Subject: Unmanned helicopter for spraying rice

Hello,

We run spraying crews for rice growers. The paddies are too soft for tractors, and walking them with knapsack sprayers is slow and unhealthy. We need an unmanned petrol helicopter that two people can carry to the field and fly by radio. Please stay in the 80 cc class, which our mechanics know. We expect to take 150 a year. It is a middle-priced working machine: cost matters, but so do the days lost to repairs.

It should lift 10 kg of spray liquid, with 12 litres of tank room so that the mix can foam. A load should be out within 8 minutes, and fuel and electricity should last for 30 minutes of flight. Some mixes are powders in water, so nothing after the strainer may be narrower than 2 mm.

Crews take off from field paths, so the rotor may sweep 2.3 m at most. With the main blades off, the machine must fit a trailer space 2.4 m long, 1.9 m wide and 0.9 m high. Empty, it may weigh 25 kg.

Landings are rough. A drop of 80 mm with full tanks should leave no lasting damage. It will live with mud, rain, heat and farm chemicals.

Two things must fit what we have. The crews start engines with a hand-held starter that has a 17 mm hexagon socket and a one-way clutch. Our canister caps have the S60 x 6 thread of DIN 61.

On safety: if the radio link fails, spraying must stop. There must be a switch on the machine that stops the engine. If the engine dies in the air, the rotor must be free to run on, so that the pilot can try to set it down.

Regards,
Field operations

The designer's answer:

**1. Mass, power and rotor span**

I budget 19.7 kg empty. The pieces as designed add up to about 22.6 kg, so I work all loads at 22.6 + 10 of liquid + 1.3 of fuel = 33.9 kg, or 333 N. For a landing I take 4 g, which needs the damped leg mounts of part 7: the legs as drawn let through 3,350 / 333 = 10 g.

A rotor of 1,025 mm radius sweeps 3.30 m². Ideal hover power is 333 x √(333 / (2 x 1.225 x 3.30)) = 2.1 kW; with losses I estimate 3.5 kW. A bought 80 cc flat twin gives 6 kW at 8,800 rpm. A rotor at the 2.3 m limit would save only 0.2 kW of ideal power and need a boom 125 mm longer, so I keep 2.05 m.

**2. Where 12 litres can sit**

One belly tank of 300 x 200 x 200 mm would leave 43 mm under a frame that stands 243 mm high, and would take the exhaust's place. Two 6 litre tanks beside the mast win: they are centred on it fore and aft, so emptying them hardly shifts the balance. Fuel sits in the nose and the battery behind the mast. I estimate that the centre of mass stays within 17 mm of the mast, full or empty.

Each tank stands on a bent cradle of 4 mm sheet, which carries it at 4 g even with slack bands. Full to the brim, with 6.4 litres, it weighs 7.1 kg, so 279 N pull 64 mm out from the cradle's back and bend it with 17.9 N m. The two 23 mm strips beside the back's window then see 17,900 / (46 x 4² / 6) = 146 MPa, against a yield of 193. In 2 mm sheet they would see about 570.

**3. From 8,800 to 1,350 rpm between two plates**

The frame is two 3 mm side plates, 110 mm apart, joined by two 14 mm decks that hold the bearings.

- One gear stage of 6.5 to 1 on a 16-tooth pinion of module 2 needs 104 teeth, 212 mm across. That reaches 106 mm from the mast, and the tanks begin at 80. So a belt takes 2 to 1 (28 to 56 teeth) and gears take 3.25 to 1 (16 to 52).
- The large gear is acetal on steel and runs dry. Hover torque is 3,500 W / 142 rad/s = 25 N m, or 480 N at the teeth: 480 / (30 x 2 x 0.41) = 20 MPa, or 25 at 4.5 kW. What warm, dry acetal bears for long must be set against that, and its life is the first thing to test.
- The rotor gets 6.5 x 6.5 x 0.95 = 40 N m, against 25 needed.
- Two one-way bearings of 50 N m each let the rotor run on. The tail drive is taken off after them, so the tail keeps turning too.
- Each deck is doweled to the plates. The front dowel has a round hole, the rear one a slot of 6 x 5.04 mm along the plate, because two round holes would fight over the distance between the dowels.

**4. A rotor head that is calm by itself**

A head steered by gyros alone has fewer pieces, but all its damping then hangs on electronics. I choose a stabiliser bar with two paddles, and let the autopilot work on top of it.

- The blades are lacquered ash. At 300 a year, routing needs no moulds or lay-up work. A chord of 76 mm gives a mean lift coefficient of about 0.5 in hover.
- Each blade with its grip pulls (0.33 kg x 0.63 m + 0.07 x 0.83 + 0.15 x 0.15 + 0.15 x 0.09) x 142² = 6.1 kN. A thrust bearing in each grip (about 16 kN static) takes this to an M6 screw of class 12.9: 6,100 / 20.1 = 303 MPa, against a yield of 1,080. Preload and fatigue still have to be worked out.
- In bare wood the bolt would press with 5,800 / (8 x 18) = 40 MPa, too close to what wet ash bears, so 4 mm aluminium plates on both faces take the load.
- A brass strip in the outer blade brings its centre of mass to a third of the chord, against flutter.
- Three servos move the swashplate. At 15° a blade twists back with 1.5e-4 kg m² x 142² x 0.25 = 0.75 N m, or 22 N at its 34 mm arm. The mixing lever cuts this to 10 N, so each servo sees about 7 N. It can hold 1.1 N m / 20 mm = 55 N.

**5. Holding the nose straight**

The tail shaft is 1,250 mm behind the mast: the corners of the blades reach 1,026 and 178 mm, which leaves about 45 mm between the two rotors. Hover needs 25 / 1.25 = 20 N, and rated torque 32 N. I estimate 36 N at 18° of tail pitch. That leaves little for a gust, so while the engine drives, the autopilot is to cap the main blades' pitch at 11° (less throttle would slow the tail too). Hover takes 9.3°; at 11° I estimate 4.5 kW, for which the tail needs 4,500 / 142 / 1.25 = 25 N. With the engine dead, the full 12° is free for the landing. A toothed belt with a quarter twist runs inside the 35 mm boom; it needs no bevel gears or grease. A guard ends about 42 mm below the tail blades.

**6. Drops from powder mixes**

Pressure nozzles need fine holes. I use a spinning disc at each arm's tip instead, fed through bores of 2.4 mm or more. Throwing 0.75 l/min from a 54 mm disc at 5,000 rpm takes 0.0125 kg/s x 524 x 0.027² = 4.8 mN m; the motor gives 6. The discs sit 858 mm from the mast, at 84% of the rotor radius, in the downwash. Arms out to the blade tips would break the 1.9 m limit.

**7. Legs for rough landings**

Two bent arches of 20 x 3 mm tube carry the skids. They start to yield at 597 mm³ x 275 MPa = 164 N m. With 196 mm of reach, four legs then carry 4 x 164 / 0.196 = 3,350 N and have sprung about 9 mm: 3,350 x 0.009 / 2 = 15 J. An 80 mm drop brings 333 x 0.089 = 30 J, so it bends them. They need damped mounts that hold it to 4 g, with arches and exhausts set lower to make room: if the dampers average an assumed 70% of their peak force, that takes 80 / (4 x 0.7 - 1) = 44 mm of travel, and some weight. Then the drop has to be tested. They are clamped, so a bent set comes off with its screws.

**8. Wires and hoses**

An 11.1 V, 8 Ah pack feeds about 9 A, so it lasts 53 minutes. Pump, discs, ignition and avionics have a fuse each. The ignition harness runs outside the right plate; the compass sits on the boom, 940 mm behind the mast, away from the power leads. Hoses go from both tanks through cocks and one strainer to the pump, and on to the front rod of each arm. The rear rod holds the motor's wires.

**Making it at 150 a year**

- Side plates, trays and cradles: laser-cut, and bent where needed; no press tools.
- Decks, hub, grips, levers and clamps: milled. 7075 is for the head, 6061 for the frame.
- Shafts and posts: turned, or cut from ground or drawn stock.
- Boom, struts, legs and pipes: standard tube; the pipes' cones are turned. Headers are stainless.
- Tanks: rotationally moulded HDPE, with bought threaded necks welded on.
- Canopy: thermoformed ABS over one tool. Cooling ducts: moulded in glass-filled nylon.
- Bought: engine, clutch, belts, pulleys, bearings, servos, pump, motors, fasteners, and the electronics but for the power board.

**Assembly and service**

1. Build the lower deck with countershaft, mast, tail belt and engine; add fan and clutch.
2. Add the upper deck with its servos, then main belt and bridge.
3. Close the side plates: round dowel holes first, then slots. Fit legs and exhausts.
4. Slide the boom in, draw the belt through, build the tail, and pull the boom aft to tension the belt.
5. Fit swashplate and head, then fuel, battery and electronics.
6. Fit tanks, spray arms, canopy and blades.

Each blade comes off with one bolt, the canopy with four thumb screws, and the battery slides out aft.

**Check against the brief**

- 10 kg and 12 litres: tank room met, 2 x 6.4 = 12.8 litres; lift met on paper, 3.5 kW of 6, to be flown.
- Load out in 8 minutes: not shown. At the pump's 12 V rating it takes 10 / 1.5 = 6.7 minutes, but the pack gives 11.1 V and sags. If a low pack yields under 1.25 l/min, the pump must be larger.
- 30 minutes of flight: to be tested. At an assumed 0.5 kg/kWh the fuel lasts 44 minutes.
- Nothing under 2 mm: met in the fittings (2.4); the insides of the bought pump and anti-drip valves are to be confirmed.
- Rotor span: met, 2.05 m of 2.3.
- Trailer space: met at 2.09 x 1.70 x 0.79 m of 2.4 x 1.9 x 0.9, with the tail blades level and the bar fully tilted; the leg mounts' travel makes the height about 0.83 m, to be confirmed when they are drawn.
- 25 kg empty: about 22.6 by estimate, over my own budget and still without the leg mounts and brake; to be weighed with them. Two carriers would take 11 kg each; their handholds aren't drawn yet.
- 80 mm drop: not met, 15 J against 30; to be tested once the legs are changed.
- Starter and caps: met, by a 17 mm hexagon on the crankshaft and S60 x 6 necks.
- Link loss, engine switch: the hardware for both is provided; the autopilot's spray stop has to be set, then both tested.
- Rotor runs on: met. The landing itself is to be tested.
- Mud, rain, heat and chemicals: to be tested. The radial ball bearings are sealed, the thrust bearings are not and need shields; the spray mix touches plastics, rubber, brass and anodised aluminium.
- Cost: not costed; the parts must be priced at 150 a year before release.

Weak spots that stay open: changing the tail belt means taking the upper deck off. That has to be timed, and the buyer asked if it will do. There is no rotor brake, so crews must wait for the blades to stop. Someone will step in too soon, so the mast needs one, worked by radio and unable to close in flight. Its place, its torque and the lock that holds it open in the air have to be worked out. The tail has little thrust to spare at full torque, and a gust could then spin the machine. The pitch cap is there to stay clear of that, and costs climb; whether 11° is low enough, flights must show. The tanks may drain unevenly: 5 kg left on one side alone shifts the balance 5 x 139 / 28.9 = 24 mm. Unless the controls are shown to hold that, the tanks need a wider link. Only the bands keep the tanks from sliding off their cradles, whose shelves need an outer stop. The PTFE sleeves between header and pipe need a heat test; above 260 °C a metal joint must replace them.

The model below still has the stiff legs and no brake. I release no machine to the crews until both are settled, the points left open above are closed and flights have confirmed the pitch cap.

design.py (build123d, millimetres) builds the pieces and their assembly, and ends with product, the parts list, where each made piece names the folder of its shop programs. Its other words: bodies: what moves as one, the first standing still; joins: how the copies of a body hold; joints: a tree, each at 0 in the pose drawn; stops: copies that meet at the end of a range; loops: pins that close a linkage; couples: gears, screws, belts and cables; cables: drawn only; order: each copy with the way it comes from, and how far; show: about six seconds of the product at work; yearly: how many are made in a year; spec: the ratings, loads, sizes and flows of such a product; drives: what moves each axis; tools: tool points with their payload; balances: it walks, flies, swims or balances. Part 1 of 5:

FILE: design.py
"""Unmanned crop-spraying helicopter: 80 cc twin, two-blade rotor with stabiliser bar, two 6 litre tanks. x forward, y left, z up."""
import math
from contextlib import contextmanager
from functools import cache

from build123d import *


YEARLY = 150
X, Y, Z = Vector(1, 0, 0), Vector(0, 1, 0), Vector(0, 0, 1)
SIDES = (-1, 1)
FLOOR = (Align.CENTER, Align.CENTER, Align.MIN)
PITCH = {3: 0.5, 4: 0.7, 5: 0.8, 6: 1.0}  # ISO coarse threads
CLEAR = {3: 3.4, 4: 4.5, 5: 5.5, 6: 6.6}  # clearance holes
LEAD_IN, FLAT = 0.4, 0.5  # chamfer at a mouth; depth of the flat under a set screw
BEARINGS = {"6004": (20, 42, 12), "6001": (12, 28, 8), "6900": (10, 22, 6), "6800": (10, 19, 5), "6808": (40, 52, 7), "698": (8, 19, 6), "688": (8, 16, 5), "685": (5, 11, 5)}
SEAT = {size: round(outside - (0.02 if outside > 22 else 0.01), 2) for size, (_, outside, _) in BEARINGS.items()} | {"6808": 52.03, "CSK20": 46.96, "swash ball": 34.96, "51101": 26.4, "yoke": 9.96}  # bores

# Frame
PLATE_T, PLATE_Y = 3, 55  # side plates: thickness, inner face
SKIN_Y = PLATE_Y + PLATE_T
DECK_T, UPPER_Z, LOWER_Z = 14, 472, 332  # undersides of the decks
UPPER_TOP, LOWER_TOP = UPPER_Z + DECK_T, LOWER_Z + DECK_T
UPPER_X, LOWER_X = (-146, 88), (-125, 232)
UPPER_SCREWS, LOWER_SCREWS = (-132, -45, 30, 78), (-112, -20, 70, 130, 200)
FRAME_DOWEL, UPPER_DOWELS, LOWER_DOWELS = (5, 12), (-100, 52), (-45, 100)  # they keep the decks' bearings in line
DOWEL_SLOT = (6, 5.04)  # length, width: in the side plate a deck's front dowel has a round hole, and its rear one a slot along x
BRIDGE_Z, BRIDGE_T, BRIDGE_SCREWS = 522, 10, (150, 184, 218)
SPACER_D = 10
STRUT_FOOT, HANGER_AT = (-203, 290), (-158, 254)
CRADLE_X, CRADLE_Z, CRADLE_GAP, TANK_PAD = 95, (260, 428), 15, 3
CRADLE_T, CRADLE_R = 4, 8  # sheet that carries a full tank at 4 g with slack bands, and the inside of its bend
BRACES = [(262, 500), (296, 440)]  # spacers between the plates' noses
TRAY_X, TRAY_Z, TRAY_H, SHEET_T, BEND_R = (272, 462), 272, 58, 2, 2
TRAY_SCREWS = [(326, 319), (354, 319)]
MASTER_AT, MASTER_D = (-188, 318), 12  # master switch in the left plate, main fuse in the right one
BATTERY, BATTERY_X, BATTERY_Y, BATTERY_STRAPS = (138, 46, 37), -60, -8, (-145, -180)  # its front behind the mast, where it balances the fuel
BATTERY_SCREWS = [(-119.5, BATTERY_Y + s * 31) for s in SIDES]

# Landing gear
GEAR_D, GEAR_WALL, TRACK, LEG_LEAN = 20, 1.5, 490, 16
ARCH_X, ARCH_Z, ARCH_R, ARCH_WALL = (-189, 152), 230, 130, 3  # an arch starts to yield at 164 N m
SKID_REAR, SKID_BEND_X, SKID_R = -236, 276, 44
SADDLE_T, SADDLE_W, SADDLE_H, SADDLE_SCREW, SADDLE_FIX = 12, 42, 31, 15, (9, 23)
CLAMP_GAP = 0.5  # each half of a clamp stops short of the tube's axis

# Drive train
MODULE, PINION_N, WHEEL_N, BACKLASH = 2, 16, 52, 0.15
COUNTER_X = MODULE * (PINION_N + WHEEL_N) / 2
BELT_PITCH, BELT_BACK, BELT_LAND = 5, 1.17, 0.57  # 5MGT to the countershaft, HTD 5M to the tail
ENGINE_N, COUNTER_N, MAIN_BELT_N, MAIN_BELT_W, MAIN_BELT_C = 28, 56, 86, 25, 107.69
BELT_SET = 2  # engine, shroud and bridge slide as one this far each way in slots, to tension the main belt
DRIVE_N, TAIL_N, TAIL_BELT_N, TAIL_BELT_W = 72, 14, 550, 9
ENGINE_X = COUNTER_X + MAIN_BELT_C
PULLEY_Z, PULLEY_H = 489, 30
MAST_D, MAST_BORE, MAST_Z = 20, 12, (310, 658)
WHEEL_Z, WHEEL_W, WHEEL_WEB, PINION_W, PINION_FOOT, PINION_HUB, PINION_PIN = 350, 30, 10, 32, 3, 22, 41
WHEEL_BORE, WHEEL_FLANGE, WHEEL_SCREWS = 56, (86, 6), (38, 6, 30)  # flange: diameter, thickness; screws: radius, count, first angle
SPRAG_D, SPRAG_W, MAST_KEY, HUB_KEY = 47, 14, (6, 4, 28), (3, 3, 28)  # CSK20-PP and its two keys: width, height, length
DRUM_VENTS = (25, 6, 12)  # radius, count, diameter
COLLAR_D, COLLAR_H, MAST_PIN, COUNTER_D, COUNTER_PIN = 30, 12, 5, 12, 4
CONE_D, CONE_SCREW, START_HEX = 24, 5.5, 17  # for a starter wand with a 17 mm socket and a one-way
DRUM_NECK, FAN_HUB, FAN_SCREW = 24, 26, 31
DRIVE_PIN_Z = 406
IDLER_X, IDLER_D, IDLER_W, IDLER_SINK, IDLER_POST = -71, 30, 12, 5.5, 16
ENGINE_BOLT, ENGINE_NOSE, NOSE_SCREWS, CYLINDER_Z, HEAD_Y, THROTTLE_X = 35, 38, (26, 4, 45), 390, 86, 118
FAN_Z, FAN_D, FAN_H, FAN_EYE, CLUTCH_Z, CLUTCH_D, DRUM_Z = 425, 100, 21, 76, 465, 70, 463
SHROUD_Z, SHROUD_FLOOR, SHROUD_HALF, SCROLL_R, SCROLL_OFF, TONGUE_X = (418, 447), 3, (60, PLATE_Y - 0.5), 62.5, 12, 40
BRIDGE_POST, POST_TUBE, POST_SPIGOT, LID_SCREW = (53, -47.5), (14, 6), (10, 5), (55, 48.5)  # tube: outside, bore; spigot: diameter, length
DUCT_W, DUCT_OUT, DUCT_Z, DUCT_WALL, DUCT_DRAFT, DUCT_EAR, EAR_T = 96, 35, (410, 502), 2, 3, (56, 446), 3

# Exhaust
HEADER_D, HEADER_WALL, HEADER_R, HEADER_BENDS, HEADER_RUNS = 22, 0.8, 50, (115, 62), (38, 100, 240)
PORT, PIPE_TOE = (ENGINE_X + 33, 73, 385), 1.9  # exhaust port; the pipes close in toward the tail
FLANGE_T, FLANGE_SCREW, GASKET_T = 4, 18, 1  # the header ends half way through its flange
WRAP_START, WRAP_BEND = 12, 100  # heat wrap where the header runs inside the canopy
PIPE_D, PIPE_WALL, CONE_L, BELLY_L, STINGER_D, STINGER_L = 50, 1.5, 60, 200, 14, 54
STUB_L, STUB_GAP, COUPLER_D, COUPLER_L = 25, 1, 28, 44  # the steel header meets the aluminium pipe in a PTFE sleeve

# Controls
SERVO_ARM, SERVO_FACE, SERVO_RISE = 20, 17.6, 19  # horn's radius, its face above the ears, axis above the mount's foot
SERVO_SWING, SERVO_LIFT, THROTTLE_SWING = 40, 13, 37.5  # a swashplate horn lies level at half collective, swings so far each way, and is raised when parked
SERVO_HOLES = [(x, y) for x in (-34.85, 14.65) for y in (-5, 5)]  # standard servo, 49.5 x 10
SERVO_MID, SERVO_WINDOW, MOUNT_T, MOUNT_FEET = -10.1, (41.6, 21.4), 6, (-27, -9)
SERVO_Z = UPPER_TOP + SERVO_RISE
BALL_UP, BALL_L, LINK_L, LINK_GRIP = 6, 10, 17, 8  # M3 ball link: centre above the seat, ball's length, shank, thread taken
LEVER_T, LEVER_PLAY, BUSH_D, BUSH_L = 6, 0.2, 6, 8
SWASH_Z, SWASH_OUT, SWASH_IN, SWASH_RISE = 552, 42, 34, 12
SLEEVE_L, ROLLER_D, ROLLER_L, ROLLER_FLOAT = 32, 7, 12, 4.5  # the swashplate's guide pin
TAIL_SERVO = (-162, 364)

# Rotor head
ROTOR_R, AZIMUTH, COLLECTIVE = 1025, 21, 1
PITCHES, CYCLIC = (-3, 12), 3  # collective range, and the cyclic that is left at its ends
HUB_Z, HUB_L, HUB_W, HUB_NECK, HUB_BOLT, GUIDE_PIN = 675, 26, 30, 50, 33, (14, 7)
HUB_BOLT_D, HUB_PINCH, SLIT = 6, (14.2, -36), 3.2  # two screws draw the slit neck shut on the mast
DAMPER_D, DAMPER_L, HUB_BORE = 20, 12, 16  # the spindle teeters 7 degrees before it meets the bore
TEETER = 15  # the seesaw lands on the floor of the hub's fork
BAR_RISE, BAR_D, BAR_L = 37, 5, 400
SEESAW_W, SEESAW_L, SEESAW_H = 20, 60, 16
MIXER_V, MIXER_HOLES, BAR_ARM = 18, (16, 34), 36
KNUCKLE_W, KNUCKLE_PIN, BAR_LINK_W, BAR_LINK_KNEE, BAR_LINK_SLOPE = 8, 12, 7, 33, 30
WASHOUT_Z, WASHOUT_W, TRUNNION_L = 602, 34, 22
GRIP_U, GRIP_W, GRIP_H, FORK_U, BOLT_U = 28, 32, 37, 94, 122
SPINDLE_D, THRUST_U, OUTER_BEARING_U, SPINDLE_U, ARM_SCREWS = 12, 68, 78, 86, (42, 54)
CHORD, BLADE_T, ROOT_T, ROOT_W, BLADE_BOLT = 76, 11.4, 18, 44, 8
ROOT_PLATE_T, ROOT_HOLE, ROOT_SCREWS = 4, 4.1, [(x, y) for x in (26, 50) for y in (-10, 10)]  # a wooden root needs plates
GLUE_LINE, FORK_PLAY = 0.05, 0.2  # a root slips into its fork with this play, and the bolt draws the ears in
GRIP_GAP = ROOT_T + 2 * (GLUE_LINE + ROOT_PLATE_T) + FORK_PLAY
NOSE_WEIGHT, WEIGHT_AT = (340, 6, 4), (710, -11.5, -0.4)  # brass strip in the underside: its size, and the middle of its top from the bolt
WEIGHT_SCREWS, WEIGHT_HEAD_Z, SUNK_HEAD = (-140, 0, 140), 4.2, 6.72  # ISO 10642 M3, filled over
MAIN_ROOT, TAIL_ROOT = (22, 58, 110), (9, 9, 30)  # from the bolt: the heel, the end of the flat pad, the full section
PADDLE_V, PADDLE_L, PADDLE_CHORD, PADDLE_T = 170, 80, 64, 10

# Tail
BOOM_D, BOOM_WALL, BOOM_Z, BOOM_X = 35, 1.5, 420, (-1208, -88)
BOOM_SADDLES, BOOM_SADDLE_T, BOOM_SADDLE_Z, BOOM_SCREW = (-CRADLE_X, -133), 14, (CRADLE_Z[1], 441), 23
STRUT_X, STRUT_D, CLAMP_T, CLAMP_LUG, CLAMP_DROP, CLAMP_TOP = -775, 10, 12, 9, 28, 26
GUIDES_X, BAND_X = (-463, -812, -1037), -698
COMPASS_X, COMPASS, COMPASS_TIE = -940, (44, 26, 29), 16  # length, width, top above the boom's axis
TAIL_X, TAIL_R, TAIL_AZIMUTH, TAIL_HUB_Y = -1250, 176, 15, 73.5
CASE_X, CASE_L, CASE_W, CASE_SQUARE, CHEEK_T = -1212, 66, 44, 28, 7
CASE_SCREWS, CASE_BOLTS, CASE_BOLT_DROP, CASE_RIB = [(x, z) for x in (6, 22) for z in (-17, 17)], (36, 58), 29, 7
GUARD_T, GUARD_DROP, GUARD_RAKE = 4, 191, 50
SLIDER_Y, YOKE_Y, TAIL_ARM, TAIL_GRIP_B, TAIL_BOLT_B = 40.5, 55, 14, 13.5, 48
CRANK_ARMS, CRANK_DROP = (34, 68), 28
RING_FLAT, RING_PIN, RING_PIN_X, SLIDER_FORK_T, FORK_SCREWS = 17, (4, 10), -3, 9, (6, 17.5)  # the fork drives the ring above and below the shaft
TAIL_CHORD, TAIL_BLADE_T, TAIL_ROOT_T, TAIL_GRIP_W, TAIL_BOLT = 39, 4.4, 11, 20, 6
TAIL_GAP, TAIL_GRIP_H = TAIL_ROOT_T + FORK_PLAY, TAIL_GRIP_W + FORK_PLAY
TAIL_STUB, PULLEY_SCREW_Y, SLIDER_BORE = 31, 14, 8.03

# Tanks and spray arms
TANK, TANK_R, TANK_WALL, TANK_Z = (250, 118, 245), 25, 3, 225
NECK_PITCH, NECK_L, FUEL_PITCH, FUEL_NECK_L = 6, 26, 4, 14  # the threaded ends of the necks are spin-welded on: S60 x 6 (DIN 61) and GL 32 (DIN 168)
NECK_D, NECK_H, CAP_D, CAP_H, STRAP_X, STRAP_W, OUTLET = 60, 46, 68, 26, 46, 8, (18, 8)
FUEL_TANK, FUEL_R, FUEL_X, FUEL_NECK, FILLER_X = (136, 104, 146), 15, 392, (32, 18), -34
RODS_X, ROD_D, ROD_Y, ROD_RISE, ARM_CLAMP_X, CLIP_Y = (252, 280), 10, (208, 800), 28, 216, 382
BRACKET_SINK, ROD_WASHER = 11, (18, 2)  # the clamp's screw heads under the bracket's top; brass washer on each rod's screw
BELL_Y, BELL_D, BELL_H, BELL_NECK, BELL_FEED, TIP_T = 816, 62, 42, 36, 24, 10
BELL_RIM, BELL_SLOPE, DISC_D, DISC_GAP, DISC_HUB = 8, 30, 54, 2, (14, 9)  # the disc runs under the rim, so that its spray leaves freely
PUMP_X, PUMP_HOLES = -78, [(x, y) for x in (-30, 30) for y in (-30, 30)]

# Controller box
BOX, BOX_X, BOX_WALL, BOX_CLAMPS = (146, 84, 58), -299, 2.4, (-37, 33)
BOX_POSTS = [(x, y) for x in (-66, 66) for y in (-35, 35)]
SERVICE_AT, SERVICE_W = (48, 30), 16  # capped opening in the right wall
BOARD, BOARD_X, BOARD_HOLES = (66, 74), 26, [(x, y) for x in (-28.5, 28.5) for y in (-32.5, 32.5)]
SOCKETS = {"supply": (32, -19.5), "pump": (33, -5.5), "discs": (33, 6.5), "ignition": (33, 17), "regulator": (-14, -31), "autopilot": (-28, 0)}  # mouths of the board's sockets

# Canopy: x, half width, crown height, fullness
CANOPY_Z, CANOPY_WALL, CANOPY_NOTCH, STARTER_HOLE = 330, 1.5, (212, 528), 40
CANOPY_ROWS = [(106, 96, 556, 4.4), (180, 100, 561, 4.4), (270, 102, 561, 4.0), (360, 100, 552, 3.5), (450, 94, 529, 3.1), (530, 83, 492, 2.8), (590, 68, 449, 2.6), (630, 48, 405, 2.4), (650, 28, 366, 2.2), (658, 6, 326, 2.0)]
TOP_POST, SIDE_POST, TOP_POST_HOLE = (134, 42), (358, 343), 4 + 2 * BELT_SET
CANOPY_SCREWS, CANOPY_PAINT = [(328, 364), (328, 388)], 0.06
SHIELD_X, SHIELD_Z, SHIELD_T = (215, 336), (334, 418), 1  # heat shield beside each header


def sin(degrees):
    return math.sin(math.radians(degrees))


def cos(degrees):
    return math.cos(math.radians(degrees))


def bolt_circle(radius, count, first=0):
    return [(radius * cos(first + 360 * k / count), radius * sin(first + 360 * k / count)) for k in range(count)]


def along(at, way, x=None):
    """The place whose origin is at and whose z points along way."""
    return Location(Plane(Vector(at), x_dir=x, z_dir=Vector(way)))


def boss(d, length, at=(0, 0, 0), way=Z, mode=Mode.ADD):
    with Locations(along(at, way)):
        Cylinder(d / 2, length, align=FLOOR, mode=mode)


def hole(d, depth, at=(0, 0, 0), way=Z):
    boss(d, depth, at, way, Mode.SUBTRACT)


def seat(d, depth, at=(0, 0, 0), way=Z):
    """A bore with a lead-in at its mouth."""
    hole(d, depth, at, way)
    with Locations(along(at, way)):
        Cone(d / 2 + LEAD_IN, d / 2, LEAD_IN, align=FLOOR, mode=Mode.SUBTRACT)


def tapped(d, depth, at=(0, 0, 0), way=Z):
    """A blind thread and the core hole beyond it."""
    hole(d, depth, at, way)
    hole(d - PITCH[d], depth + 2 * PITCH[d], at, way)


def slot(length, width, depth, at):
    """A long hole along x."""
    with BuildSketch() as shape:
        with Locations(at):
            SlotOverall(length, width)
    extrude(shape.sketch, depth, mode=Mode.SUBTRACT)


def key_seat(radius, z, width, length=16):
    """In +x of an upright shaft, for a key DIN 6885 that is 4 high."""
    with BuildSketch(Plane.YZ.offset(radius - 2.5)) as shape:
        with Locations((0, z)):
            SlotOverall(length, width, rotation=90)
    extrude(shape.sketch, 3, mode=Mode.SUBTRACT)


def screw_flat(d, z, length=8):
    """On +x of an upright shaft."""
    brick((d / 2 - FLAT, d), (-d, d), (z - length / 2, z + length / 2), Mode.SUBTRACT)


def brick(x, y, z, mode=Mode.ADD):
    """A box from the spans along x, y and z."""
    with Locations(tuple(sum(span) / 2 for span in (x, y, z))):
        Box(*(abs(b - a) for a, b in (x, y, z)), mode=mode)


def outline(corners, radius=0, plane=Plane.XY):
    """A polygon with rounded corners; a corner (x, y, r) has a radius of its own."""
    with BuildSketch(plane) as shape:
        points = [c[:2] for c in corners]
        clockwise = sum(a[0] * b[1] - a[1] * b[0] for a, b in zip(points, points[1:] + points[:1])) < 0
        Polygon(*(points[::-1] if clockwise else points), align=None)
        for x, y, r in [(*c, radius)[:3] for c in corners]:
            if r:
                fillet(shape.vertices().sort_by_distance((x, y, 0))[0], r)
    return shape.sketch


def window(x, y, radius, plane=Plane.XY):
    return outline([(x[0], y[0]), (x[1], y[0]), (x[1], y[1]), (x[0], y[1])], radius, plane)


def mirrored(half):
    """The corners of an outline that is symmetric about x = 0."""
    return half + [(-c[0], *c[1:]) for c in half[::-1]]


def turned(profile, edge=LEAD_IN, mode=Mode.ADD):
    """Revolves corners (diameter, z) about z, and chamfers the square outside corners that have room for it."""
    points = [Vector(d / 2, z) for d, z in profile]
    hand, corners = sum(a.cross(b).Z for a, b in zip(points, points[1:] + points[:1])), []
    for before, p, after in zip(points[-1:] + points, points, points[1:] + points[:1]):
        a, b = p - before, after - p
        square = abs(a.dot(b)) < 1e-6 and a.cross(b).Z * hand > 0 and p.X > 0 and min(a.length, b.length) >= 2.4 * edge > 0
        corners += [p - a.normalized() * edge, p + b.normalized() * edge] if square else [p]
    revolve(outline([(c.X, c.Y) for c in corners], 0, Plane.XZ), Axis.Z, mode=mode)


def ring(bore, outside, z0, z1, edge=0, mode=Mode.ADD):
    turned([(bore, z0), (outside, z0), (outside, z1), (bore, z1)], edge, mode)


def hexagon(across, z0, z1, mode=Mode.ADD):
    corners = [(across / 2 / cos(30) * cos(a), across / 2 / cos(30) * sin(a)) for a in range(0, 360, 60)]
    extrude(outline(corners, 0, Plane.XY.offset(z0)), z1 - z0, mode=mode)


def bent_path(runs, bends, radius):
    """The centre line of a tube in the XY plane: from the origin along +x, runs and left-hand bends in turn."""
    at, heading, edges = Vector(), 0, []
    for run, bend in zip(runs, [*bends, 0]):
        way = Vector(cos(heading), sin(heading))
        edges.append(Edge.make_line(at, at + way * run))
        at += way * run
        if bend:
            centre = at + Vector(-way.Y, way.X) * radius
            middle, end = (centre + Vector(sin(heading + a), -cos(heading + a)) * radius for a in (bend / 2, bend))
            edges.append(Edge.make_three_point_arc(at, middle, end))
            at, heading = end, heading + bend
    return Wire(edges)


def bent_tube(d, wall, path):
    with BuildSketch(Plane.YZ) as section:
        Circle(d / 2)
        Circle(d / 2 - wall, mode=Mode.SUBTRACT)
    sweep(section.sketch, path)


def gear_outline(teeth, plane):
    """Involute teeth of 20 degrees, one of them on +x."""
    pitch = MODULE * teeth / 2
    base, root, tip = pitch * cos(20), pitch - 1.25 * MODULE, pitch + MODULE
    involute = lambda r: math.tan(math.acos(min(base / r, 1))) - math.acos(min(base / r, 1))
    half = lambda r: math.degrees((math.pi * MODULE - BACKLASH) / (4 * pitch) + involute(pitch) - involute(r))
    point = lambda r, a: (r * cos(a), r * sin(a))
    low = max(base, root + 0.5)
    radii = (low, (low + tip) / 2, tip)
    with BuildSketch(plane) as wheel:
        with BuildLine():
            for a in [360 * k / teeth for k in range(teeth)]:
                foot = half(low) + math.degrees(0.2 / root)
                Line(point(root, a - foot), point(low, a - half(low)))
                ThreePointArc(*[point(r, a - half(r)) for r in radii])
                Line(point(tip, a - half(tip)), point(tip, a + half(tip)))
                ThreePointArc(*[point(r, a + half(r)) for r in radii[::-1]])
                Polyline(point(low, a + half(low)), point(root, a + foot), point(root, a + 360 / teeth - foot))
        make_face()
    return wheel.sketch


def aerofoil(x, nose, chord, thick, flat=False):
    """A symmetric NACA section across x with a small land at each edge, or the rectangle of a blade's root."""
    shares = (0.012, 0.03, 0.06, 0.12, 0.2, 0.3, 0.45, 0.6, 0.8, 1)
    naca = lambda s: 5 * (0.2969 * s ** 0.5 - 0.126 * s - 0.3516 * s ** 2 + 0.2843 * s ** 3 - 0.1015 * s ** 4)
    top = [Vector(x, nose + chord * (s - shares[0]) / (1 - shares[0]), thick / 2 if flat else thick * naca(s) + 0.4 * s ** 3) for s in shares]
    under = [Vector(p.X, p.Y, -p.Z) for p in top]
    curve = lambda points: Edge.make_spline(points, parameters=[s ** 0.75 for s in shares])
    return Face(Wire([curve(top), Edge.make_line(top[-1], under[-1]), curve(under), Edge.make_line(under[0], top[0])]))


# ---------------------------------------------------------------- Frame

PLATE_OUTLINE = [(-150, 485, 8), (56, 485, 20), (100, 522, 30), (136, 534, 40), (232, 534, 40), (272, 516, 40), (308, 452, 60), (345, 365, 20), (368, 352, 8), (368, 308, 10),
                 (268, 304, 60), (180, 258, 20), (176, 243, 4), (-214, 243, 8), (-214, 340, 40), (-186, 394, 20), (-150, 400, 8)]
PLATE_HOLES = [(112, 508, 18), (90, 456, 22), (106, 404, 10), (122, 300, 24), (172, 306, 22), (222, 314, 16), (270, 330, 18), (262, 464, 20), (272, 410, 26), (318, 368, 20), (*MASTER_AT, MASTER_D + 0.3), (-158, 290, 26)]
PLATE_WINDOWS = [((-70, 72), (348, 455), 20), ((-72, 72), (258, 318), 20)]  # behind the tanks
CYLINDER_WINDOW = ((ENGINE_X - 46, ENGINE_X + 46), (354, SHROUD_Z[1]), 6)
SPACERS = [(CRADLE_X, CRADLE_Z[1]), (CRADLE_X, CRADLE_Z[0]), (-CRADLE_X, CRADLE_Z[0]), STRUT_FOOT, HANGER_AT, *BRACES]
CRADLE_POINTS = [(s * CRADLE_X, z) for s in SIDES for z in CRADLE_Z]
BRIDGE_POINTS = [(x, BRIDGE_Z + BRIDGE_T / 2) for x in BRIDGE_SCREWS]
FRAME_SCREWS = [*((x, UPPER_Z + DECK_T / 2) for x in UPPER_SCREWS), *((x, LOWER_Z + DECK_T / 2) for x in LOWER_SCREWS),
                *((x, z) for x in BOOM_SADDLES for z in BOOM_SADDLE_Z if (x, z) not in CRADLE_POINTS), *BRACES]
SADDLE_POINTS = [(x + s * SADDLE_FIX[0], ARCH_Z + SADDLE_FIX[1]) for x in ARCH_X for s in SIDES]
DOWEL_POINTS = [(x, z + DECK_T / 2) for xs, z in ((UPPER_DOWELS, UPPER_Z), (LOWER_DOWELS, LOWER_Z)) for x in xs]
REAR_DOWELS, FRONT_DOWELS = DOWEL_POINTS[::2], DOWEL_POINTS[1::2]
DUCT_POINTS = [(ENGINE_X + s * DUCT_EAR[0], DUCT_EAR[1]) for s in SIDES]
TAIL_SERVO_HOLES = [(TAIL_SERVO[0] + y, TAIL_SERVO[1] + x) for x, y in SERVO_HOLES]


@cache
def make_side_plate():
    with BuildPart() as plate:
        extrude(outline(PLATE_OUTLINE), PLATE_T)
        for opening in (*PLATE_WINDOWS, CYLINDER_WINDOW):
            extrude(window(*opening), PLATE_T, mode=Mode.SUBTRACT)
        with BuildSketch():
            for x, z, d in PLATE_HOLES:
                with Locations((x, z)):
                    Circle(d / 2)
            with Locations(*FRAME_SCREWS, *CRADLE_POINTS, *SADDLE_POINTS, *TRAY_SCREWS, STRUT_FOOT, HANGER_AT, SIDE_POST):
                Circle(CLEAR[4] / 2)
            with Locations(*BRIDGE_POINTS):
                SlotOverall(CLEAR[4] + 2 * BELT_SET, CLEAR[4])
            with Locations(*FRONT_DOWELS):
                Circle(FRAME_DOWEL[0] / 2)
            with Locations(*REAR_DOWELS):
                SlotOverall(*DOWEL_SLOT)
            with Locations(*TAIL_SERVO_HOLES, *DUCT_POINTS):
                Circle(3 / 2)
            with Locations((TAIL_SERVO[0], TAIL_SERVO[1] + SERVO_MID)):
                RectangleRounded(*SERVO_WINDOW[::-1], 1.5)
        extrude(amount=PLATE_T, mode=Mode.SUBTRACT)
    return plate.part


def edge_holes(threads, dowels, z):
    for s in SIDES:
        for x in threads:
            tapped(4, 11, (x, s * PLATE_Y, z), -s * Y)
        for x in dowels:
            seat(FRAME_DOWEL[0], FRAME_DOWEL[1] - PLATE_T, (x, s * PLATE_Y, z), -s * Y)


def bearing_seat(x, d, width, lip, top):
    """A seat from above, with a shoulder for the outer ring."""
    seat(d, width, (x, 0, top), -Z)
    hole(lip, top, (x, 0, 0))


# The three swashplate servos look forward; each horn's ball stands under one of three points 120 degrees apart.
EAR_BACK = SERVO_FACE + BALL_UP
SWASH_SERVOS = {name: along((SWASH_OUT * cos(a) - EAR_BACK, SWASH_OUT * sin(a) + s * SERVO_ARM, SERVO_Z), X, s * Y) for name, a, s in (("left", 60, 1), ("right", -60, -1), ("rear", 180, -1))}
THROTTLE_SERVO = along((THROTTLE_X, MOUNT_T, LOWER_Z - SERVO_RISE), Y, X)
IDLER_Y = TAIL_N * BELT_PITCH / (2 * math.pi) + BELT_BACK + IDLER_D / 2
RECEIVER_X = -125


def mount_feet(servo):
    return [(servo * Pos(x, 0, -MOUNT_T / 2)).position for x in MOUNT_FEET]


@cache
def make_upper_deck():
    with BuildPart() as deck:
        extrude(window(UPPER_X, (-PLATE_Y, PLATE_Y), 4), DECK_T)
        for s in SIDES:  # lightening windows and cable ways
            for xs, ys in (((-58, -20), (20, 40)), ((12, 76), (25, 40)), ((-108, -82), (8, 40))):
                extrude(window(xs, (s * ys[0], s * ys[1]), 6), DECK_T, mode=Mode.SUBTRACT)
            hole(CLEAR[5], DECK_T, (IDLER_X, s * IDLER_Y, 0))
            hole(10, IDLER_SINK, (IDLER_X, s * IDLER_Y, DECK_T), -Z)
        bearing_seat(0, SEAT["6004"], 12, 36, DECK_T)
        bearing_seat(COUNTER_X, SEAT["6001"], 8, 23, DECK_T)
        for servo in SWASH_SERVOS.values():
            for p in mount_feet(servo):
                hole(CLEAR[3], DECK_T, (p.X, p.Y, 0))
        edge_holes(UPPER_SCREWS, UPPER_DOWELS, DECK_T / 2)
    return deck.part


ENGINE_BOLTS = [(ENGINE_X + a * ENGINE_BOLT, b * ENGINE_BOLT) for a in SIDES for b in SIDES]


@cache
def make_lower_deck():
    with BuildPart() as deck:
        extrude(window(LOWER_X, (-PLATE_Y, PLATE_Y), 4), DECK_T)
        openings = [((-114, -32), (-21, 21)), ((ENGINE_X - 28, ENGINE_X + 42), (-28, 28))]
        openings += [(xs, (s * ys[0], s * ys[1])) for s in SIDES for xs, ys in (((-38, 76), (27, 41)), ((86, 130), (12, 41)), ((-98, -58), (28, 46)), ((152, 190), (35, 47)))]
        for xs, ys in openings:
            extrude(window(xs, ys, 5.5), DECK_T, mode=Mode.SUBTRACT)
        bearing_seat(0, SEAT["6004"], 12, 29, DECK_T)
        bearing_seat(COUNTER_X, SEAT["6001"], 8, 23, DECK_T)
        for x, y in ENGINE_BOLTS:
            slot(CLEAR[5] + 2 * BELT_SET, CLEAR[5], DECK_T, (x, y))
        for x, y in BATTERY_SCREWS:
            hole(4, DECK_T, (x, y, 0))
        for x, y in PUMP_HOLES:
            hole(4, DECK_T, (PUMP_X + x, y, 0))
        for p in mount_feet(THROTTLE_SERVO):
            hole(CLEAR[3], DECK_T, (p.X, p.Y, 0))
        edge_holes(LOWER_SCREWS, LOWER_DOWELS, DECK_T / 2)
    return deck.part


BRIDGE_POSTS, LID_SCREWS = ([(s * x, s * y) for s in SIDES] for x, y in (BRIDGE_POST, LID_SCREW))


@cache
def make_top_bridge():  # steadies the crankshaft above the belt; spigoted posts on the shroud keep it in line
    with BuildPart() as bridge:
        extrude(window((ENGINE_X - SHROUD_HALF[0], ENGINE_X + SHROUD_HALF[0]), (-PLATE_Y, PLATE_Y), 4), BRIDGE_T)
        bearing_seat(ENGINE_X, SEAT["6900"], 6, 18, BRIDGE_T)
        for s, (x, y) in zip(SIDES, BRIDGE_POSTS):
            extrude(window((ENGINE_X + s * 18, ENGINE_X + s * 54), (-34, 34), 6), BRIDGE_T, mode=Mode.SUBTRACT)
            extrude(window((ENGINE_X - 12, ENGINE_X + 12), (s * 18, s * 39), 6), BRIDGE_T, mode=Mode.SUBTRACT)
            hole(CLEAR[4], BRIDGE_T, (TOP_POST[0], s * TOP_POST[1], 0))
            hole(CLEAR[5], BRIDGE_T, (ENGINE_X + x, y, 0))
            seat(POST_SPIGOT[0], POST_SPIGOT[1] + 0.5, (ENGINE_X + x, y, 0))
        edge_holes(BRIDGE_SCREWS, (), BRIDGE_T / 2)
    return bridge.part


BRIDGE_POST_L = BRIDGE_Z - SHROUD_Z[1] - SHEET_T


@cache
def make_bridge_post():
    (outside, bore), spigot, reach = POST_TUBE, POST_SPIGOT[0] - 0.03, POST_SPIGOT[1]
    foot = [(bore, -reach), (spigot, -reach), (spigot, 0), (outside, 0)]
    with BuildPart() as post:
        turned(foot + [(d, BRIDGE_POST_L - z) for d, z in foot[::-1]])
    return post.part


def pillar(length):
    """A round spacer with a thread in each end."""
    with BuildPart() as post:
        ring(0, SPACER_D, 0, length, LEAD_IN)
        if length < 34:
            hole(4, length)
        else:
            tapped(4, 13)
            tapped(4, 13, (0, 0, length), -Z)
    return post.part


@cache
def make_frame_spacer():
    return pillar(2 * PLATE_Y)


@cache
def make_cradle_spacer():
    with BuildPart() as spacer:
        ring(CLEAR[4], SPACER_D, 0, CRADLE_GAP, LEAD_IN)
    return spacer.part


def channel(width, height, length):
    """A U of sheet along x, its floor on z = 0."""
    half = [(width / 2, 0, BEND_R + SHEET_T), (width / 2, height), (width / 2 - SHEET_T, height), (width / 2 - SHEET_T, SHEET_T, BEND_R)]
    extrude(outline(mirrored(half), 0, Plane.YZ), length)


KILL_SWITCH, TRAY_HOLES = (402, TRAY_Z + 20), [(x, TRAY_Z + 14) for x in (417, 433)]
LEAD_WAYS = [(368, -30), (420, -30)]  # for the ignition's test leads


@cache
def make_nose_tray():
    with BuildPart() as tray:
        channel(2 * PLATE_Y, TRAY_H, TRAY_X[1] - TRAY_X[0])
        for x, z in TRAY_SCREWS:
            hole(CLEAR[4], 2 * PLATE_Y, (x - TRAY_X[0], -PLATE_Y, z - TRAY_Z), Y)
        for x, z in (KILL_SWITCH, *TRAY_HOLES):
            hole(6.4, SHEET_T, (x - TRAY_X[0], -PLATE_Y, z - TRAY_Z), Y)
        extrude(window((16, 174), (2, 40), 12), SHEET_T, mode=Mode.SUBTRACT)  # spilt fuel drains here
        for x, y in LEAD_WAYS:
            hole(16, SHEET_T, (x - TRAY_X[0], y, 0))
    return tray.part


CLINCH_HOLE = 5.4  # for M4
SHELF_X, SHELF_Z, SHELF_H = (TRAY_SCREWS[0][0] - 12, TRAY_X[1]), TRAY_Z + TRAY_H + SHEET_T, 22


@cache
def make_fuel_shelf():
    with BuildPart() as shelf:
        channel(2 * (PLATE_Y - SHEET_T), SHELF_H, SHELF_X[1] - SHELF_X[0])
        for x, z in TRAY_SCREWS:
            hole(CLINCH_HOLE, 2 * PLATE_Y, (x - SHELF_X[0], -PLATE_Y, SHELF_Z - z), Y)
        extrude(window((30, 128), (-30, 30), 15), SHEET_T, mode=Mode.SUBTRACT)
    return shelf.part


BATTERY_LIP, BATTERY_BED = BATTERY_X + BEND_R, BATTERY[1] + 4


@cache
def make_battery_tray():
    """Origin at the inside of the bend; the lip keeps the pack off the main wheel, and the floor reaches aft along y."""
    length, half = BATTERY[0] + BEND_R, BATTERY_SCREWS[1][1] - BATTERY_Y + 6
    with BuildPart() as tray:
        extrude(outline([(-SHEET_T, -SHEET_T, BEND_R + SHEET_T), (length, -SHEET_T), (length, 0), (0, 0, BEND_R), (0, 30), (-SHEET_T, 30)], 0, Plane.YZ), half, both=True)
        for s, (x, y) in zip(SIDES, BATTERY_SCREWS):
            extrude(window((s * BATTERY_BED / 2, s * (half + 10)), (BATTERY_LIP - x + 10, length + 10), 5), -SHEET_T, mode=Mode.SUBTRACT)
            hole(CLEAR[4], SHEET_T, (y - BATTERY_Y, BATTERY_LIP - x, 0), -Z)
    return tray.part


# ---------------------------------------------------------------- Landing gear

LEG_RUN = (ARCH_Z - GEAR_D / 2 - ARCH_R * (1 - sin(LEG_LEAN))) / cos(LEG_LEAN)
ARCH_RUNS = (LEG_RUN, TRACK - 2 * (LEG_RUN * sin(LEG_LEAN) + ARCH_R * cos(LEG_LEAN)), LEG_RUN)
ARCH_BENDS = (90 - LEG_LEAN,) * 2
NOTCH = 4  # a notched tube ends this far from the axis of the tube that it is welded to
ARCH_CUT = (LEG_RUN - NOTCH, ARCH_RUNS[1], LEG_RUN - NOTCH)
SKID_RUNS = (SKID_BEND_X - SKID_REAR, SKID_BEND_X - ARCH_X[1] - NOTCH)


@cache
def make_arch():
    with BuildPart() as arch:
        path = bent_path(ARCH_CUT, ARCH_BENDS, ARCH_R)
        bent_tube(GEAR_D, ARCH_WALL, path)
        for foot in (path @ 0 - path % 0 * NOTCH, path @ 1 + path % 1 * NOTCH):
            hole(GEAR_D + 0.1, 2 * GEAR_D, foot - Z * GEAR_D)
    return arch.part


@cache
def make_skid():
    with BuildPart() as skid:
        bent_tube(GEAR_D, GEAR_WALL, bent_path(SKID_RUNS, (180,), SKID_R))
        hole(GEAR_D + 0.1, 2 * GEAR_D, (ARCH_X[1] - SKID_REAR, 2 * SKID_R - GEAR_D, 0), Y)
    return skid.part


@cache
def make_leg_saddle():
    with BuildPart() as saddle:
        extrude(window((-SADDLE_W / 2, SADDLE_W / 2), (CLAMP_GAP, SADDLE_H), 2), SADDLE_T)
        hole(GEAR_D, SADDLE_T)
        for s in SIDES:
            hole(4, SADDLE_T, (s * SADDLE_FIX[0], SADDLE_FIX[1], 0))
            tapped(4, 11, (s * SADDLE_SCREW, CLAMP_GAP, SADDLE_T / 2), Y)
    return saddle.part


CAP_FOOT = 7  # height of a clamp cap under its screw heads


def clamp_cap(d, screw, thick, bore=CLEAR[4]):
    with BuildPart() as cap:
        with BuildSketch():
            Circle(d / 2 + 3.5)
            Rectangle(2 * screw + 12, 2 * CAP_FOOT)
            fillet([v for v in vertices() if abs(v.X) < screw and abs(abs(v.Y) - CAP_FOOT) < 0.01], 3)
            split(bisect_by=Plane.XZ.offset(CLAMP_GAP))
            Circle(d / 2, mode=Mode.SUBTRACT)
        extrude(amount=thick)
        for s in SIDES:
            hole(bore, d, (s * screw, 0, thick / 2), -Y)
            hole(8, d, (s * screw, -CAP_FOOT, thick / 2), -Y)
    return cap.part


@cache
def make_tube_cap():
    return clamp_cap(GEAR_D, SADDLE_SCREW, SADDLE_T)


# ---------------------------------------------------------------- Reduction and mast

THRUST_Z = LOWER_Z - 10
MAST_PINS = (THRUST_Z - COLLAR_H / 2, DRIVE_PIN_Z, UPPER_TOP + COLLAR_H / 2)
WHEEL_TOP, DRIVE_FOOT = WHEEL_Z + WHEEL_W, DRIVE_PIN_Z - 6
SPRAG_Z = WHEEL_TOP - 2 * SPRAG_W


@cache
def make_mast():
    with BuildPart() as mast:
        ring(MAST_BORE, MAST_D, 0, MAST_Z[1] - MAST_Z[0], LEAD_IN)
        for z in MAST_PINS:
            hole(MAST_PIN, MAST_D, (0, -MAST_D / 2, z - MAST_Z[0]), Y)
        hole(HUB_BOLT_D, MAST_D, (0, -MAST_D / 2, HUB_Z - HUB_BOLT - MAST_Z[0]), Y)
        key_seat(MAST_D / 2, SPRAG_Z + SPRAG_W - MAST_Z[0], MAST_KEY[0], MAST_KEY[2])
    return mast.part


@cache
def make_mast_collar():
    with BuildPart() as collar:
        turned([(MAST_D, 0), (27, 0), (27, 1), (COLLAR_D, 1), (COLLAR_D, COLLAR_H), (MAST_D, COLLAR_H)])
        hole(MAST_PIN, COLLAR_D, (0, -COLLAR_D / 2, COLLAR_H / 2), Y)
    return collar.part


@cache
def make_main_wheel():  # acetal, which runs dry on the steel pinion
    with BuildPart() as wheel:
        extrude(gear_outline(WHEEL_N, Plane.XY), WHEEL_W)
        seat(WHEEL_BORE, WHEEL_W, (0, 0, WHEEL_W), -Z)
        for x, y in bolt_circle(*WHEEL_SCREWS):
            hole(CLEAR[4], WHEEL_W, (x, y, 0))
            hole(10, WHEEL_W - WHEEL_WEB, (x, y, 0))
    return wheel.part


HUB_KEYWAY = (SPRAG_D + HUB_KEY[1]) / 2 + 0.1


@cache
def make_wheel_hub():
    """Hangs by its lip on the two one-way bearings; the wheel is screwed under the flange."""
    pilot, top = WHEEL_BORE - 0.04, WHEEL_W + WHEEL_FLANGE[1]
    with BuildPart() as hub:
        turned([(SEAT["CSK20"], 0), (pilot, 0), (pilot, WHEEL_W), (WHEEL_FLANGE[0], WHEEL_W), (WHEEL_FLANGE[0], top), (42, top), (42, WHEEL_W), (SEAT["CSK20"], WHEEL_W)])
        brick((0, HUB_KEYWAY), (-HUB_KEY[0] / 2, HUB_KEY[0] / 2), (0, top), Mode.SUBTRACT)
        for x, y in bolt_circle(*WHEEL_SCREWS):
            hole(4, WHEEL_FLANGE[1], (x, y, WHEEL_W))
    return hub.part


def mast_spacer(length):
    with BuildPart() as spacer:
        ring(MAST_D + 0.1, 26, 0, length, LEAD_IN)
    return spacer.part


@cache
def make_lower_spacer():  # from the lower bearing to the one-way bearings
    return mast_spacer(SPRAG_Z - LOWER_TOP)


@cache
def make_upper_spacer():  # from the one-way bearings to the pinned pulley
    return mast_spacer(DRIVE_FOOT - WHEEL_TOP - 0.1)


PINION_H = 47
COUNTER_Z = (LOWER_TOP - 9, PULLEY_Z + PULLEY_H - 0.5)
KEY_Z = PULLEY_Z + PULLEY_H / 2


@cache
def make_pinion():
    with BuildPart() as pinion:
        top = PINION_FOOT + PINION_W
        extrude(gear_outline(PINION_N, Plane.XY.offset(PINION_FOOT)), PINION_W)
        turned([(0, 0), (16, 0), (16, PINION_FOOT - 1), (18, PINION_FOOT), (PINION_HUB + 2, top), (PINION_HUB, top + 1), (PINION_HUB, PINION_H), (0, PINION_H)])
        seat(COUNTER_D, PINION_H, (0, 0, PINION_H), -Z)
        hole(COUNTER_PIN, PINION_HUB, (0, -PINION_HUB / 2, PINION_PIN), Y)
    return pinion.part


@cache
def make_countershaft():
    low, high, top = (z - COUNTER_Z[0] for z in (LOWER_TOP + PINION_H, UPPER_TOP - 8, COUNTER_Z[1]))
    with BuildPart() as shaft:
        turned([(0, 0), (COUNTER_D, 0), (COUNTER_D, low), (15, low), (15, high), (COUNTER_D, high), (COUNTER_D, top), (0, top)])
        hole(COUNTER_PIN, COUNTER_D, (0, -COUNTER_D / 2, LOWER_TOP + PINION_PIN - COUNTER_Z[0]), Y)
        key_seat(COUNTER_D / 2, KEY_Z - 4 - COUNTER_Z[0], 4)
        tapped(4, 10, (0, 0, top), -Z)
    return shaft.part


@cache
def make_pulley_washer():
    with BuildPart() as washer:
        ring(CLEAR[4], 22, 0, 3, LEAD_IN)
    return washer.part


@cache
def make_idler_post():
    length = UPPER_Z - BOOM_Z - IDLER_W / 2
    with BuildPart() as post:
        turned([(0, 0), (SPACER_D, 0), (SPACER_D, 2), (IDLER_POST, length - 22), (IDLER_POST, length), (0, length)])
        tapped(5, 13)
        tapped(5, 13, (0, 0, length), -Z)
    return post.part


# ---------------------------------------------------------------- Clutch, cooling and exhaust

DRUM_WEB, DRUM_TOP = CLUTCH_Z + 19 - DRUM_Z, PULLEY_Z + PULLEY_H - DRUM_Z


@cache
def make_clutch_drum():
    shoulder, bore, neck = PULLEY_Z - DRUM_Z, SEAT["6800"], DRUM_NECK - 0.04
    with BuildPart() as drum:
        turned([(CLUTCH_D, 0), (CLUTCH_D + 5, 0), (CLUTCH_D + 5, DRUM_WEB + 3), (29, DRUM_WEB + 3), (29, shoulder), (neck, shoulder), (neck, DRUM_TOP), (bore, DRUM_TOP), (bore, DRUM_TOP - 5),
                (16, DRUM_TOP - 5), (16, DRUM_WEB + 5), (bore, DRUM_WEB + 5), (bore, DRUM_WEB), (CLUTCH_D, DRUM_WEB)])
        for x, y in bolt_circle(*DRUM_VENTS[:2]):
            hole(DRUM_VENTS[2], DRUM_TOP, (x, y, 0))
        key_seat(DRUM_NECK / 2, KEY_Z - DRUM_Z, 6)
    return drum.part


@cache
def make_crank_spacer():  # keeps the drum's bearings down, under the bridge's bearing
    with BuildPart() as spacer:
        ring(10.1, 15, 0, BRIDGE_Z + BRIDGE_T - BEARINGS["6900"][2] - PULLEY_Z - PULLEY_H, LEAD_IN)
    return spacer.part


@cache
def make_fan():
    with BuildPart() as fan:
        boss(FAN_D, 3)
        boss(FAN_HUB, CLUTCH_Z - FAN_Z)
        with BuildSketch(Plane.XY.offset(3)):
            with PolarLocations(FAN_D / 2 - 12, 12, 15):
                SlotOverall(23, 2.5)
        extrude(amount=FAN_H - 3)
        seat(15, CLUTCH_Z - FAN_Z, (0, 0, CLUTCH_Z - FAN_Z), -Z)
        hole(4, FAN_HUB / 2, (0, 0, FAN_SCREW), X)
    return fan.part


@cache
def make_start_cone():
    with BuildPart() as cone:
        hexagon(START_HEX, 10, 23)
        turned([(10, 10), (20, 10), (20, 20), (15, 23), (10, 23)], 0, Mode.INTERSECT)
        turned([(10, 0), (13, 0), (13, 1), (CONE_D, 1), (CONE_D, 10), (10, 10)], 0)
        seat(10, 23)
        for way in (X, Y):
            hole(5, CONE_D / 2, (0, 0, CONE_SCREW), way)
    return cone.part


def scroll(wall, middle):
    """Two arcs that open out anticlockwise toward the side plates, and the shape between them."""
    with BuildSketch() as shape:
        for s in SIDES:
            with BuildSketch():
                with Locations((0, s * SCROLL_OFF)):
                    Circle(SCROLL_R + wall)
                add(window((0, s * 2 * SCROLL_R), (-SHROUD_HALF[1], SHROUD_HALF[1]), 0), mode=Mode.INTERSECT)
        add(middle)
    return shape.sketch


def shroud_outline():
    return scroll(3, window(*((-half, half) for half in SHROUD_HALF), 7))


@cache
def make_fan_shroud():
    """Piloted and screwed on the engine's nose."""
    height = SHROUD_Z[1] - SHROUD_Z[0]
    with BuildPart() as shroud:
        extrude(shroud_outline(), height)
        extrude(Pos(0, 0, SHROUD_FLOOR) * scroll(0, window((-TONGUE_X, TONGUE_X), (-PLATE_Y, PLATE_Y), 0)), height, mode=Mode.SUBTRACT)
        hole(ENGINE_NOSE, SHROUD_FLOOR)
        for x, y in bolt_circle(*NOSE_SCREWS):
            hole(CLEAR[4], SHROUD_FLOOR, (x, y, 0))
        for post, screw in zip(BRIDGE_POSTS, LID_SCREWS):
            seat(POST_SPIGOT[0], POST_SPIGOT[1] - SHEET_T + 0.5, (*post, height), -Z)
            tapped(5, 17, (*post, height), -Z)
            tapped(3, 8, (*screw, height), -Z)
    return shroud.part


@cache
def make_shroud_lid():
    """Covers the outer half of the vanes; the air comes in between it and the clutch drum."""
    with BuildPart() as lid:
        extrude(shroud_outline(), SHEET_T)
        hole(FAN_EYE, SHEET_T)
        for post, screw in zip(BRIDGE_POSTS, LID_SCREWS):
            hole(POST_SPIGOT[0] + 0.2, SHEET_T, (*post, 0))
            hole(CLEAR[3], SHEET_T, (*screw, 0))
    return lid.part


@cache
def duct_hood(wall=0):
    """The duct's outer form, or with wall the room inside it."""
    height, slope, under = DUCT_Z[1] - DUCT_Z[0], sin(DUCT_DRAFT) / cos(DUCT_DRAFT), -20
    top, out, half = height - wall, DUCT_OUT - wall, DUCT_W / 2 - wall
    with BuildPart() as hood:
        with BuildSketch(Plane.YZ):
            with BuildLine():
                Polyline((height - 62, out), (wall + out * slope, out), (wall + under * slope, under), (top - under * slope, under), (top, 0))
                Bezier((top, 0), (top - 0.75 * out * slope, 0.75 * out), (top - 22, out), (height - 62, out))
            make_face()
        extrude(amount=DUCT_W, both=True)
        extrude(outline(mirrored([(half - z * slope, z) for z in (2 * under, 2 * out)]), 0, Plane.XZ), 2 * height, both=True, mode=Mode.INTERSECT)
        fillet([e for e in hood.edges() if abs(e.center().X) > 40 and e.center().Y > 5 and e.center().Z > -15], 11 - wall)
        split(bisect_by=Plane.XY)
    return hood.part


def duct_ears():
    x, y = DUCT_EAR[0] + 5, DUCT_EAR[1] - DUCT_Z[0]
    return [outline([(s * (DUCT_W / 2 - 1), y - 8), (s * x, y - 5, 4), (s * x, y + 5, 4), (s * (DUCT_W / 2 - 1), y + 8)]) for s in SIDES]


@cache
def make_cooling_duct():
    """Lies on the side plate (z = 0) and turns the fan's air down through the cylinder's fins; y is up."""
    with BuildPart() as duct:
        add(duct_hood())
        add(duct_hood(DUCT_WALL), mode=Mode.SUBTRACT)
        extrude(outline(mirrored([(35, 0), (33, DUCT_OUT - 4, 3)]), 0, Plane.XZ), 6, both=True, mode=Mode.SUBTRACT)
        for s, ear in zip(SIDES, duct_ears()):
            extrude(ear, EAR_T)
            hole(CLEAR[3], EAR_T, (s * DUCT_EAR[0], DUCT_EAR[1] - DUCT_Z[0], 0))
    return duct.part


HEADER_PATH = bent_path(HEADER_RUNS, HEADER_BENDS, HEADER_R)


@cache
def make_header():
    with BuildPart() as header:
        bent_tube(HEADER_D, HEADER_WALL, HEADER_PATH)
    return header.part


@cache
def port_plate(bore, thick):
    with BuildPart() as flange:
        extrude(outline(mirrored([(4, -FLANGE_SCREW - 5.5, 3), (15, -7, 8), (15, 7, 8), (4, FLANGE_SCREW + 5.5, 3)])), thick)
        hole(bore, thick)
        for s in SIDES:
            hole(CLEAR[4], thick, (0, s * FLANGE_SCREW, 0))
    return flange.part


@cache
def make_header_flange():
    return port_plate(HEADER_D + 0.3, FLANGE_T)


def pipe_cone(small):
    """From the belly at z = 0 to a tube of that diameter, butt welded at both ends."""
    wide, bore = PIPE_D - 2 * PIPE_WALL, small - 2 * PIPE_WALL
    throat = [(bore, CONE_L - 5)] if bore > 18 else [(bore, CONE_L - 14), (18, CONE_L - 14)]
    with BuildPart() as cone:
        turned([(wide, 0), (PIPE_D, 0), (PIPE_D, 8), (small, CONE_L - 4), (small, CONE_L), (bore, CONE_L), *throat, (wide, 7)], 0)
    return cone.part

def tube(d, wall, length):
    with BuildPart() as length_of_tube:
        ring(d - 2 * wall, d, 0, length)
    return length_of_tube.part


@cache
def make_pipe_stub():
    return tube(HEADER_D, PIPE_WALL, STUB_L)


@cache
def make_pipe_diffuser():
    return pipe_cone(HEADER_D)


@cache
def make_pipe_belly():
    return tube(PIPE_D, PIPE_WALL, BELLY_L)


@cache
def make_pipe_baffle():
    return pipe_cone(STINGER_D)


@cache
def make_pipe_stinger():
    return tube(STINGER_D, PIPE_WALL, STINGER_L)


# ---------------------------------------------------------------- Servo mounts and swashplate

def servo_frame(finger):
    """In the servo's own x and y, with the foot toward -y."""
    top = 15
    corners = [(-40, -SERVO_RISE, 1), (20, -SERVO_RISE, 1), (20, top, 4), *finger, (-40, top, 4)]
    extrude(outline(corners), MOUNT_T)
    with BuildSketch() as opening:
        with Locations((SERVO_MID, 0)):
            RectangleRounded(*SERVO_WINDOW, 1.6)
    extrude(opening.sketch, MOUNT_T, mode=Mode.SUBTRACT)
    for x, y in SERVO_HOLES:
        hole(3, MOUNT_T, (x, y, 0))
    for x in MOUNT_FEET:
        hole(3, SERVO_RISE, (x, -SERVO_RISE, MOUNT_T / 2), Y)


@cache
def make_servo_mount():
    with BuildPart() as mount:
        servo_frame([])
    return mount.part


@cache
def make_swash_guide():
    """The rear servo's mount, with a slotted finger that keeps the outer ring from turning."""
    middle = SWASH_Z - SERVO_Z
    with BuildPart() as guide:
        servo_frame([(7.5 - SERVO_ARM, 15, 4), (7.5 - SERVO_ARM, middle + 29, 6), (-7.5 - SERVO_ARM, middle + 29, 6), (-7.5 - SERVO_ARM, 15, 4)])
        with BuildSketch():
            with Locations((-SERVO_ARM, middle - 2.5)):
                SlotOverall(55, ROLLER_D + 0.15, rotation=90)
        extrude(amount=MOUNT_T, mode=Mode.SUBTRACT)
    return guide.part


@cache
def make_guide_sleeve():
    with BuildPart() as sleeve:
        shoulder = SLEEVE_L - ROLLER_L - 2 * ROLLER_FLOAT
        turned([(3.2, 0), (6, 0), (6, shoulder), (4.75, shoulder), (4.75, SLEEVE_L), (3.2, SLEEVE_L)], 0.2)
    return sleeve.part


@cache
def make_guide_roller():
    """Runs in the guide's slot, and floats along the sleeve as the swashplate tilts."""
    with BuildPart() as roller:
        ring(4.8, ROLLER_D, 0, ROLLER_L, 0.2)
    return roller.part


SWASH_SKIRT, SNAP_GROOVE, SNAP_DS = 6.7, (3.5, 5.1), (38.5, 53.5)  # snap rings SW 40 and SB 52 shut the bearing in: from its middle, and the grooves' diameters


@cache
def make_swash_outer_ring():
    reach = SWASH_OUT - BALL_UP
    with BuildPart() as swash:
        with BuildSketch(Plane.XY.offset(-5.5)):
            Circle(30)
            with PolarLocations(reach - 6, 3, 60):
                Rectangle(12, 11)
            fillet([v for v in vertices() if math.hypot(v.X, v.Y) < 30.1 and abs(v.Y) > 1], 4)
        extrude(amount=5.5 + SWASH_SKIRT)
        seat(SEAT["6808"], 3.5 + SWASH_SKIRT, (0, 0, SWASH_SKIRT), -Z)
        ring(0, SNAP_DS[1], *SNAP_GROOVE, mode=Mode.SUBTRACT)
        hole(48, 3, (0, 0, -5.5))
        for a in (60, 180, 300):
            hole(3, 12, (reach * cos(a), reach * sin(a), 0), (-cos(a), -sin(a), 0))
    return swash.part


@cache
def make_swash_inner_ring():
    """The four balls lie level with the centre of the spherical bearing."""
    reach, top = SWASH_IN - BALL_UP, SWASH_RISE + 6
    with BuildPart() as swash:
        with BuildSketch(Plane.XY.offset(top - 11)):
            Circle(22.5)
            with PolarLocations(reach - 5, 4):
                Rectangle(10, 10)
            fillet([v for v in vertices() if math.hypot(v.X, v.Y) < 22.6], 4)
        extrude(amount=11)
        turned([(0, -SWASH_SKIRT), (39.97, -SWASH_SKIRT), (39.97, 3.5), (43, 3.5), (43, top - 11), (0, top - 11)], 0)
        ring(SNAP_DS[0], 43, -SNAP_GROOVE[1], -SNAP_GROOVE[0], mode=Mode.SUBTRACT)
        seat(SEAT["swash ball"], 12, (0, 0, top), -Z)
        hole(31, top + SWASH_SKIRT, (0, 0, -SWASH_SKIRT))
        for a in (0, 90, 180, 270):
            tapped(3, 7.5, (reach * cos(a), reach * sin(a), SWASH_RISE), (-cos(a), -sin(a), 0))
    return swash.part


# ---------------------------------------------------------------- Rotor head: x along the blades, y along the bar

@cache
def make_pivot_bush():
    """Screwed down on z = 0; a lever runs on it under the flange."""
    run = LEVER_T + 2 * LEVER_PLAY
    with BuildPart() as bush:
        turned([(3.2, 0), (BUSH_D - 0.05, 0), (BUSH_D - 0.05, run), (8, run), (8, BUSH_L), (3.2, BUSH_L)], 0.3)
    return bush.part


def lever(eyes):
    """A flat lever along x through eyes (x, bore), each with 2.5 or more of metal round it."""
    with BuildPart() as arm:
        with BuildSketch():
            for x, d in eyes:
                with Locations((x, 0)):
                    Circle(d / 2 + 2.5)
            with Locations(((eyes[0][0] + eyes[-1][0]) / 2, 0)):
                Rectangle(eyes[-1][0] - eyes[0][0], 8)
        extrude(amount=LEVER_T)
        for x, d in eyes:
            (hole if d == 3 else seat)(d, LEVER_T, (x, 0, LEVER_T), -Z)
    return arm.part


@cache
def make_mixer():
    return lever([(0, BUSH_D), (MIXER_HOLES[0], 3), (MIXER_HOLES[1], 3)])


@cache
def make_washout_arm():
    return lever([(-BAR_ARM, BUSH_D), (0, BUSH_D), (SWASH_IN, BUSH_D)])


@cache
def make_washout_base():
    with BuildPart() as base:
        extrude(window((-18.5, 18.5), (-WASHOUT_W / 2, WASHOUT_W / 2), 9, Plane.XY.offset(-8)), 16)
        seat(MAST_D + 0.06, 16, (0, 0, 8), -Z)
        for s in SIDES:
            hole(3.2, 16, (s * GUIDE_PIN[0], s * GUIDE_PIN[1], -8))
            hole(3, 9, (0, s * WASHOUT_W / 2, 0), -s * Y)
    return base.part


@cache
def make_trunnion():
    with BuildPart() as trunnion:
        ring(0, 8, 0, TRUNNION_L, LEAD_IN)
        tapped(3, 8)
        hole(3, 8, (-4, 0, WASHOUT_W / 2), X)
    return trunnion.part


@cache
def make_knuckle():
    """Turns on the washout arm, and carries the bar link across that axis."""
    with BuildPart() as knuckle:
        Box(KNUCKLE_W, KNUCKLE_W, KNUCKLE_PIN + KNUCKLE_W / 2, align=FLOOR)
        tapped(3, 8)
        hole(3, KNUCKLE_W, (-KNUCKLE_W / 2, 0, KNUCKLE_PIN), X)
    return knuckle.part


BAR_Z, KNUCKLE_V = HUB_Z + BAR_RISE, WASHOUT_W / 2 + LEVER_T + 2 * LEVER_PLAY
BAR_LINK_LEAN = math.degrees(math.asin((KNUCKLE_W / 2 + LEVER_PLAY + LEVER_T / 2) / (BAR_Z - WASHOUT_Z)))
BAR_LINK_BALL, BAR_LINK_WAY = Vector(-KNUCKLE_V - KNUCKLE_PIN, (BAR_Z - WASHOUT_Z) * cos(BAR_LINK_LEAN), LEVER_T / 2), Vector(cos(BAR_LINK_SLOPE), -sin(BAR_LINK_SLOPE))
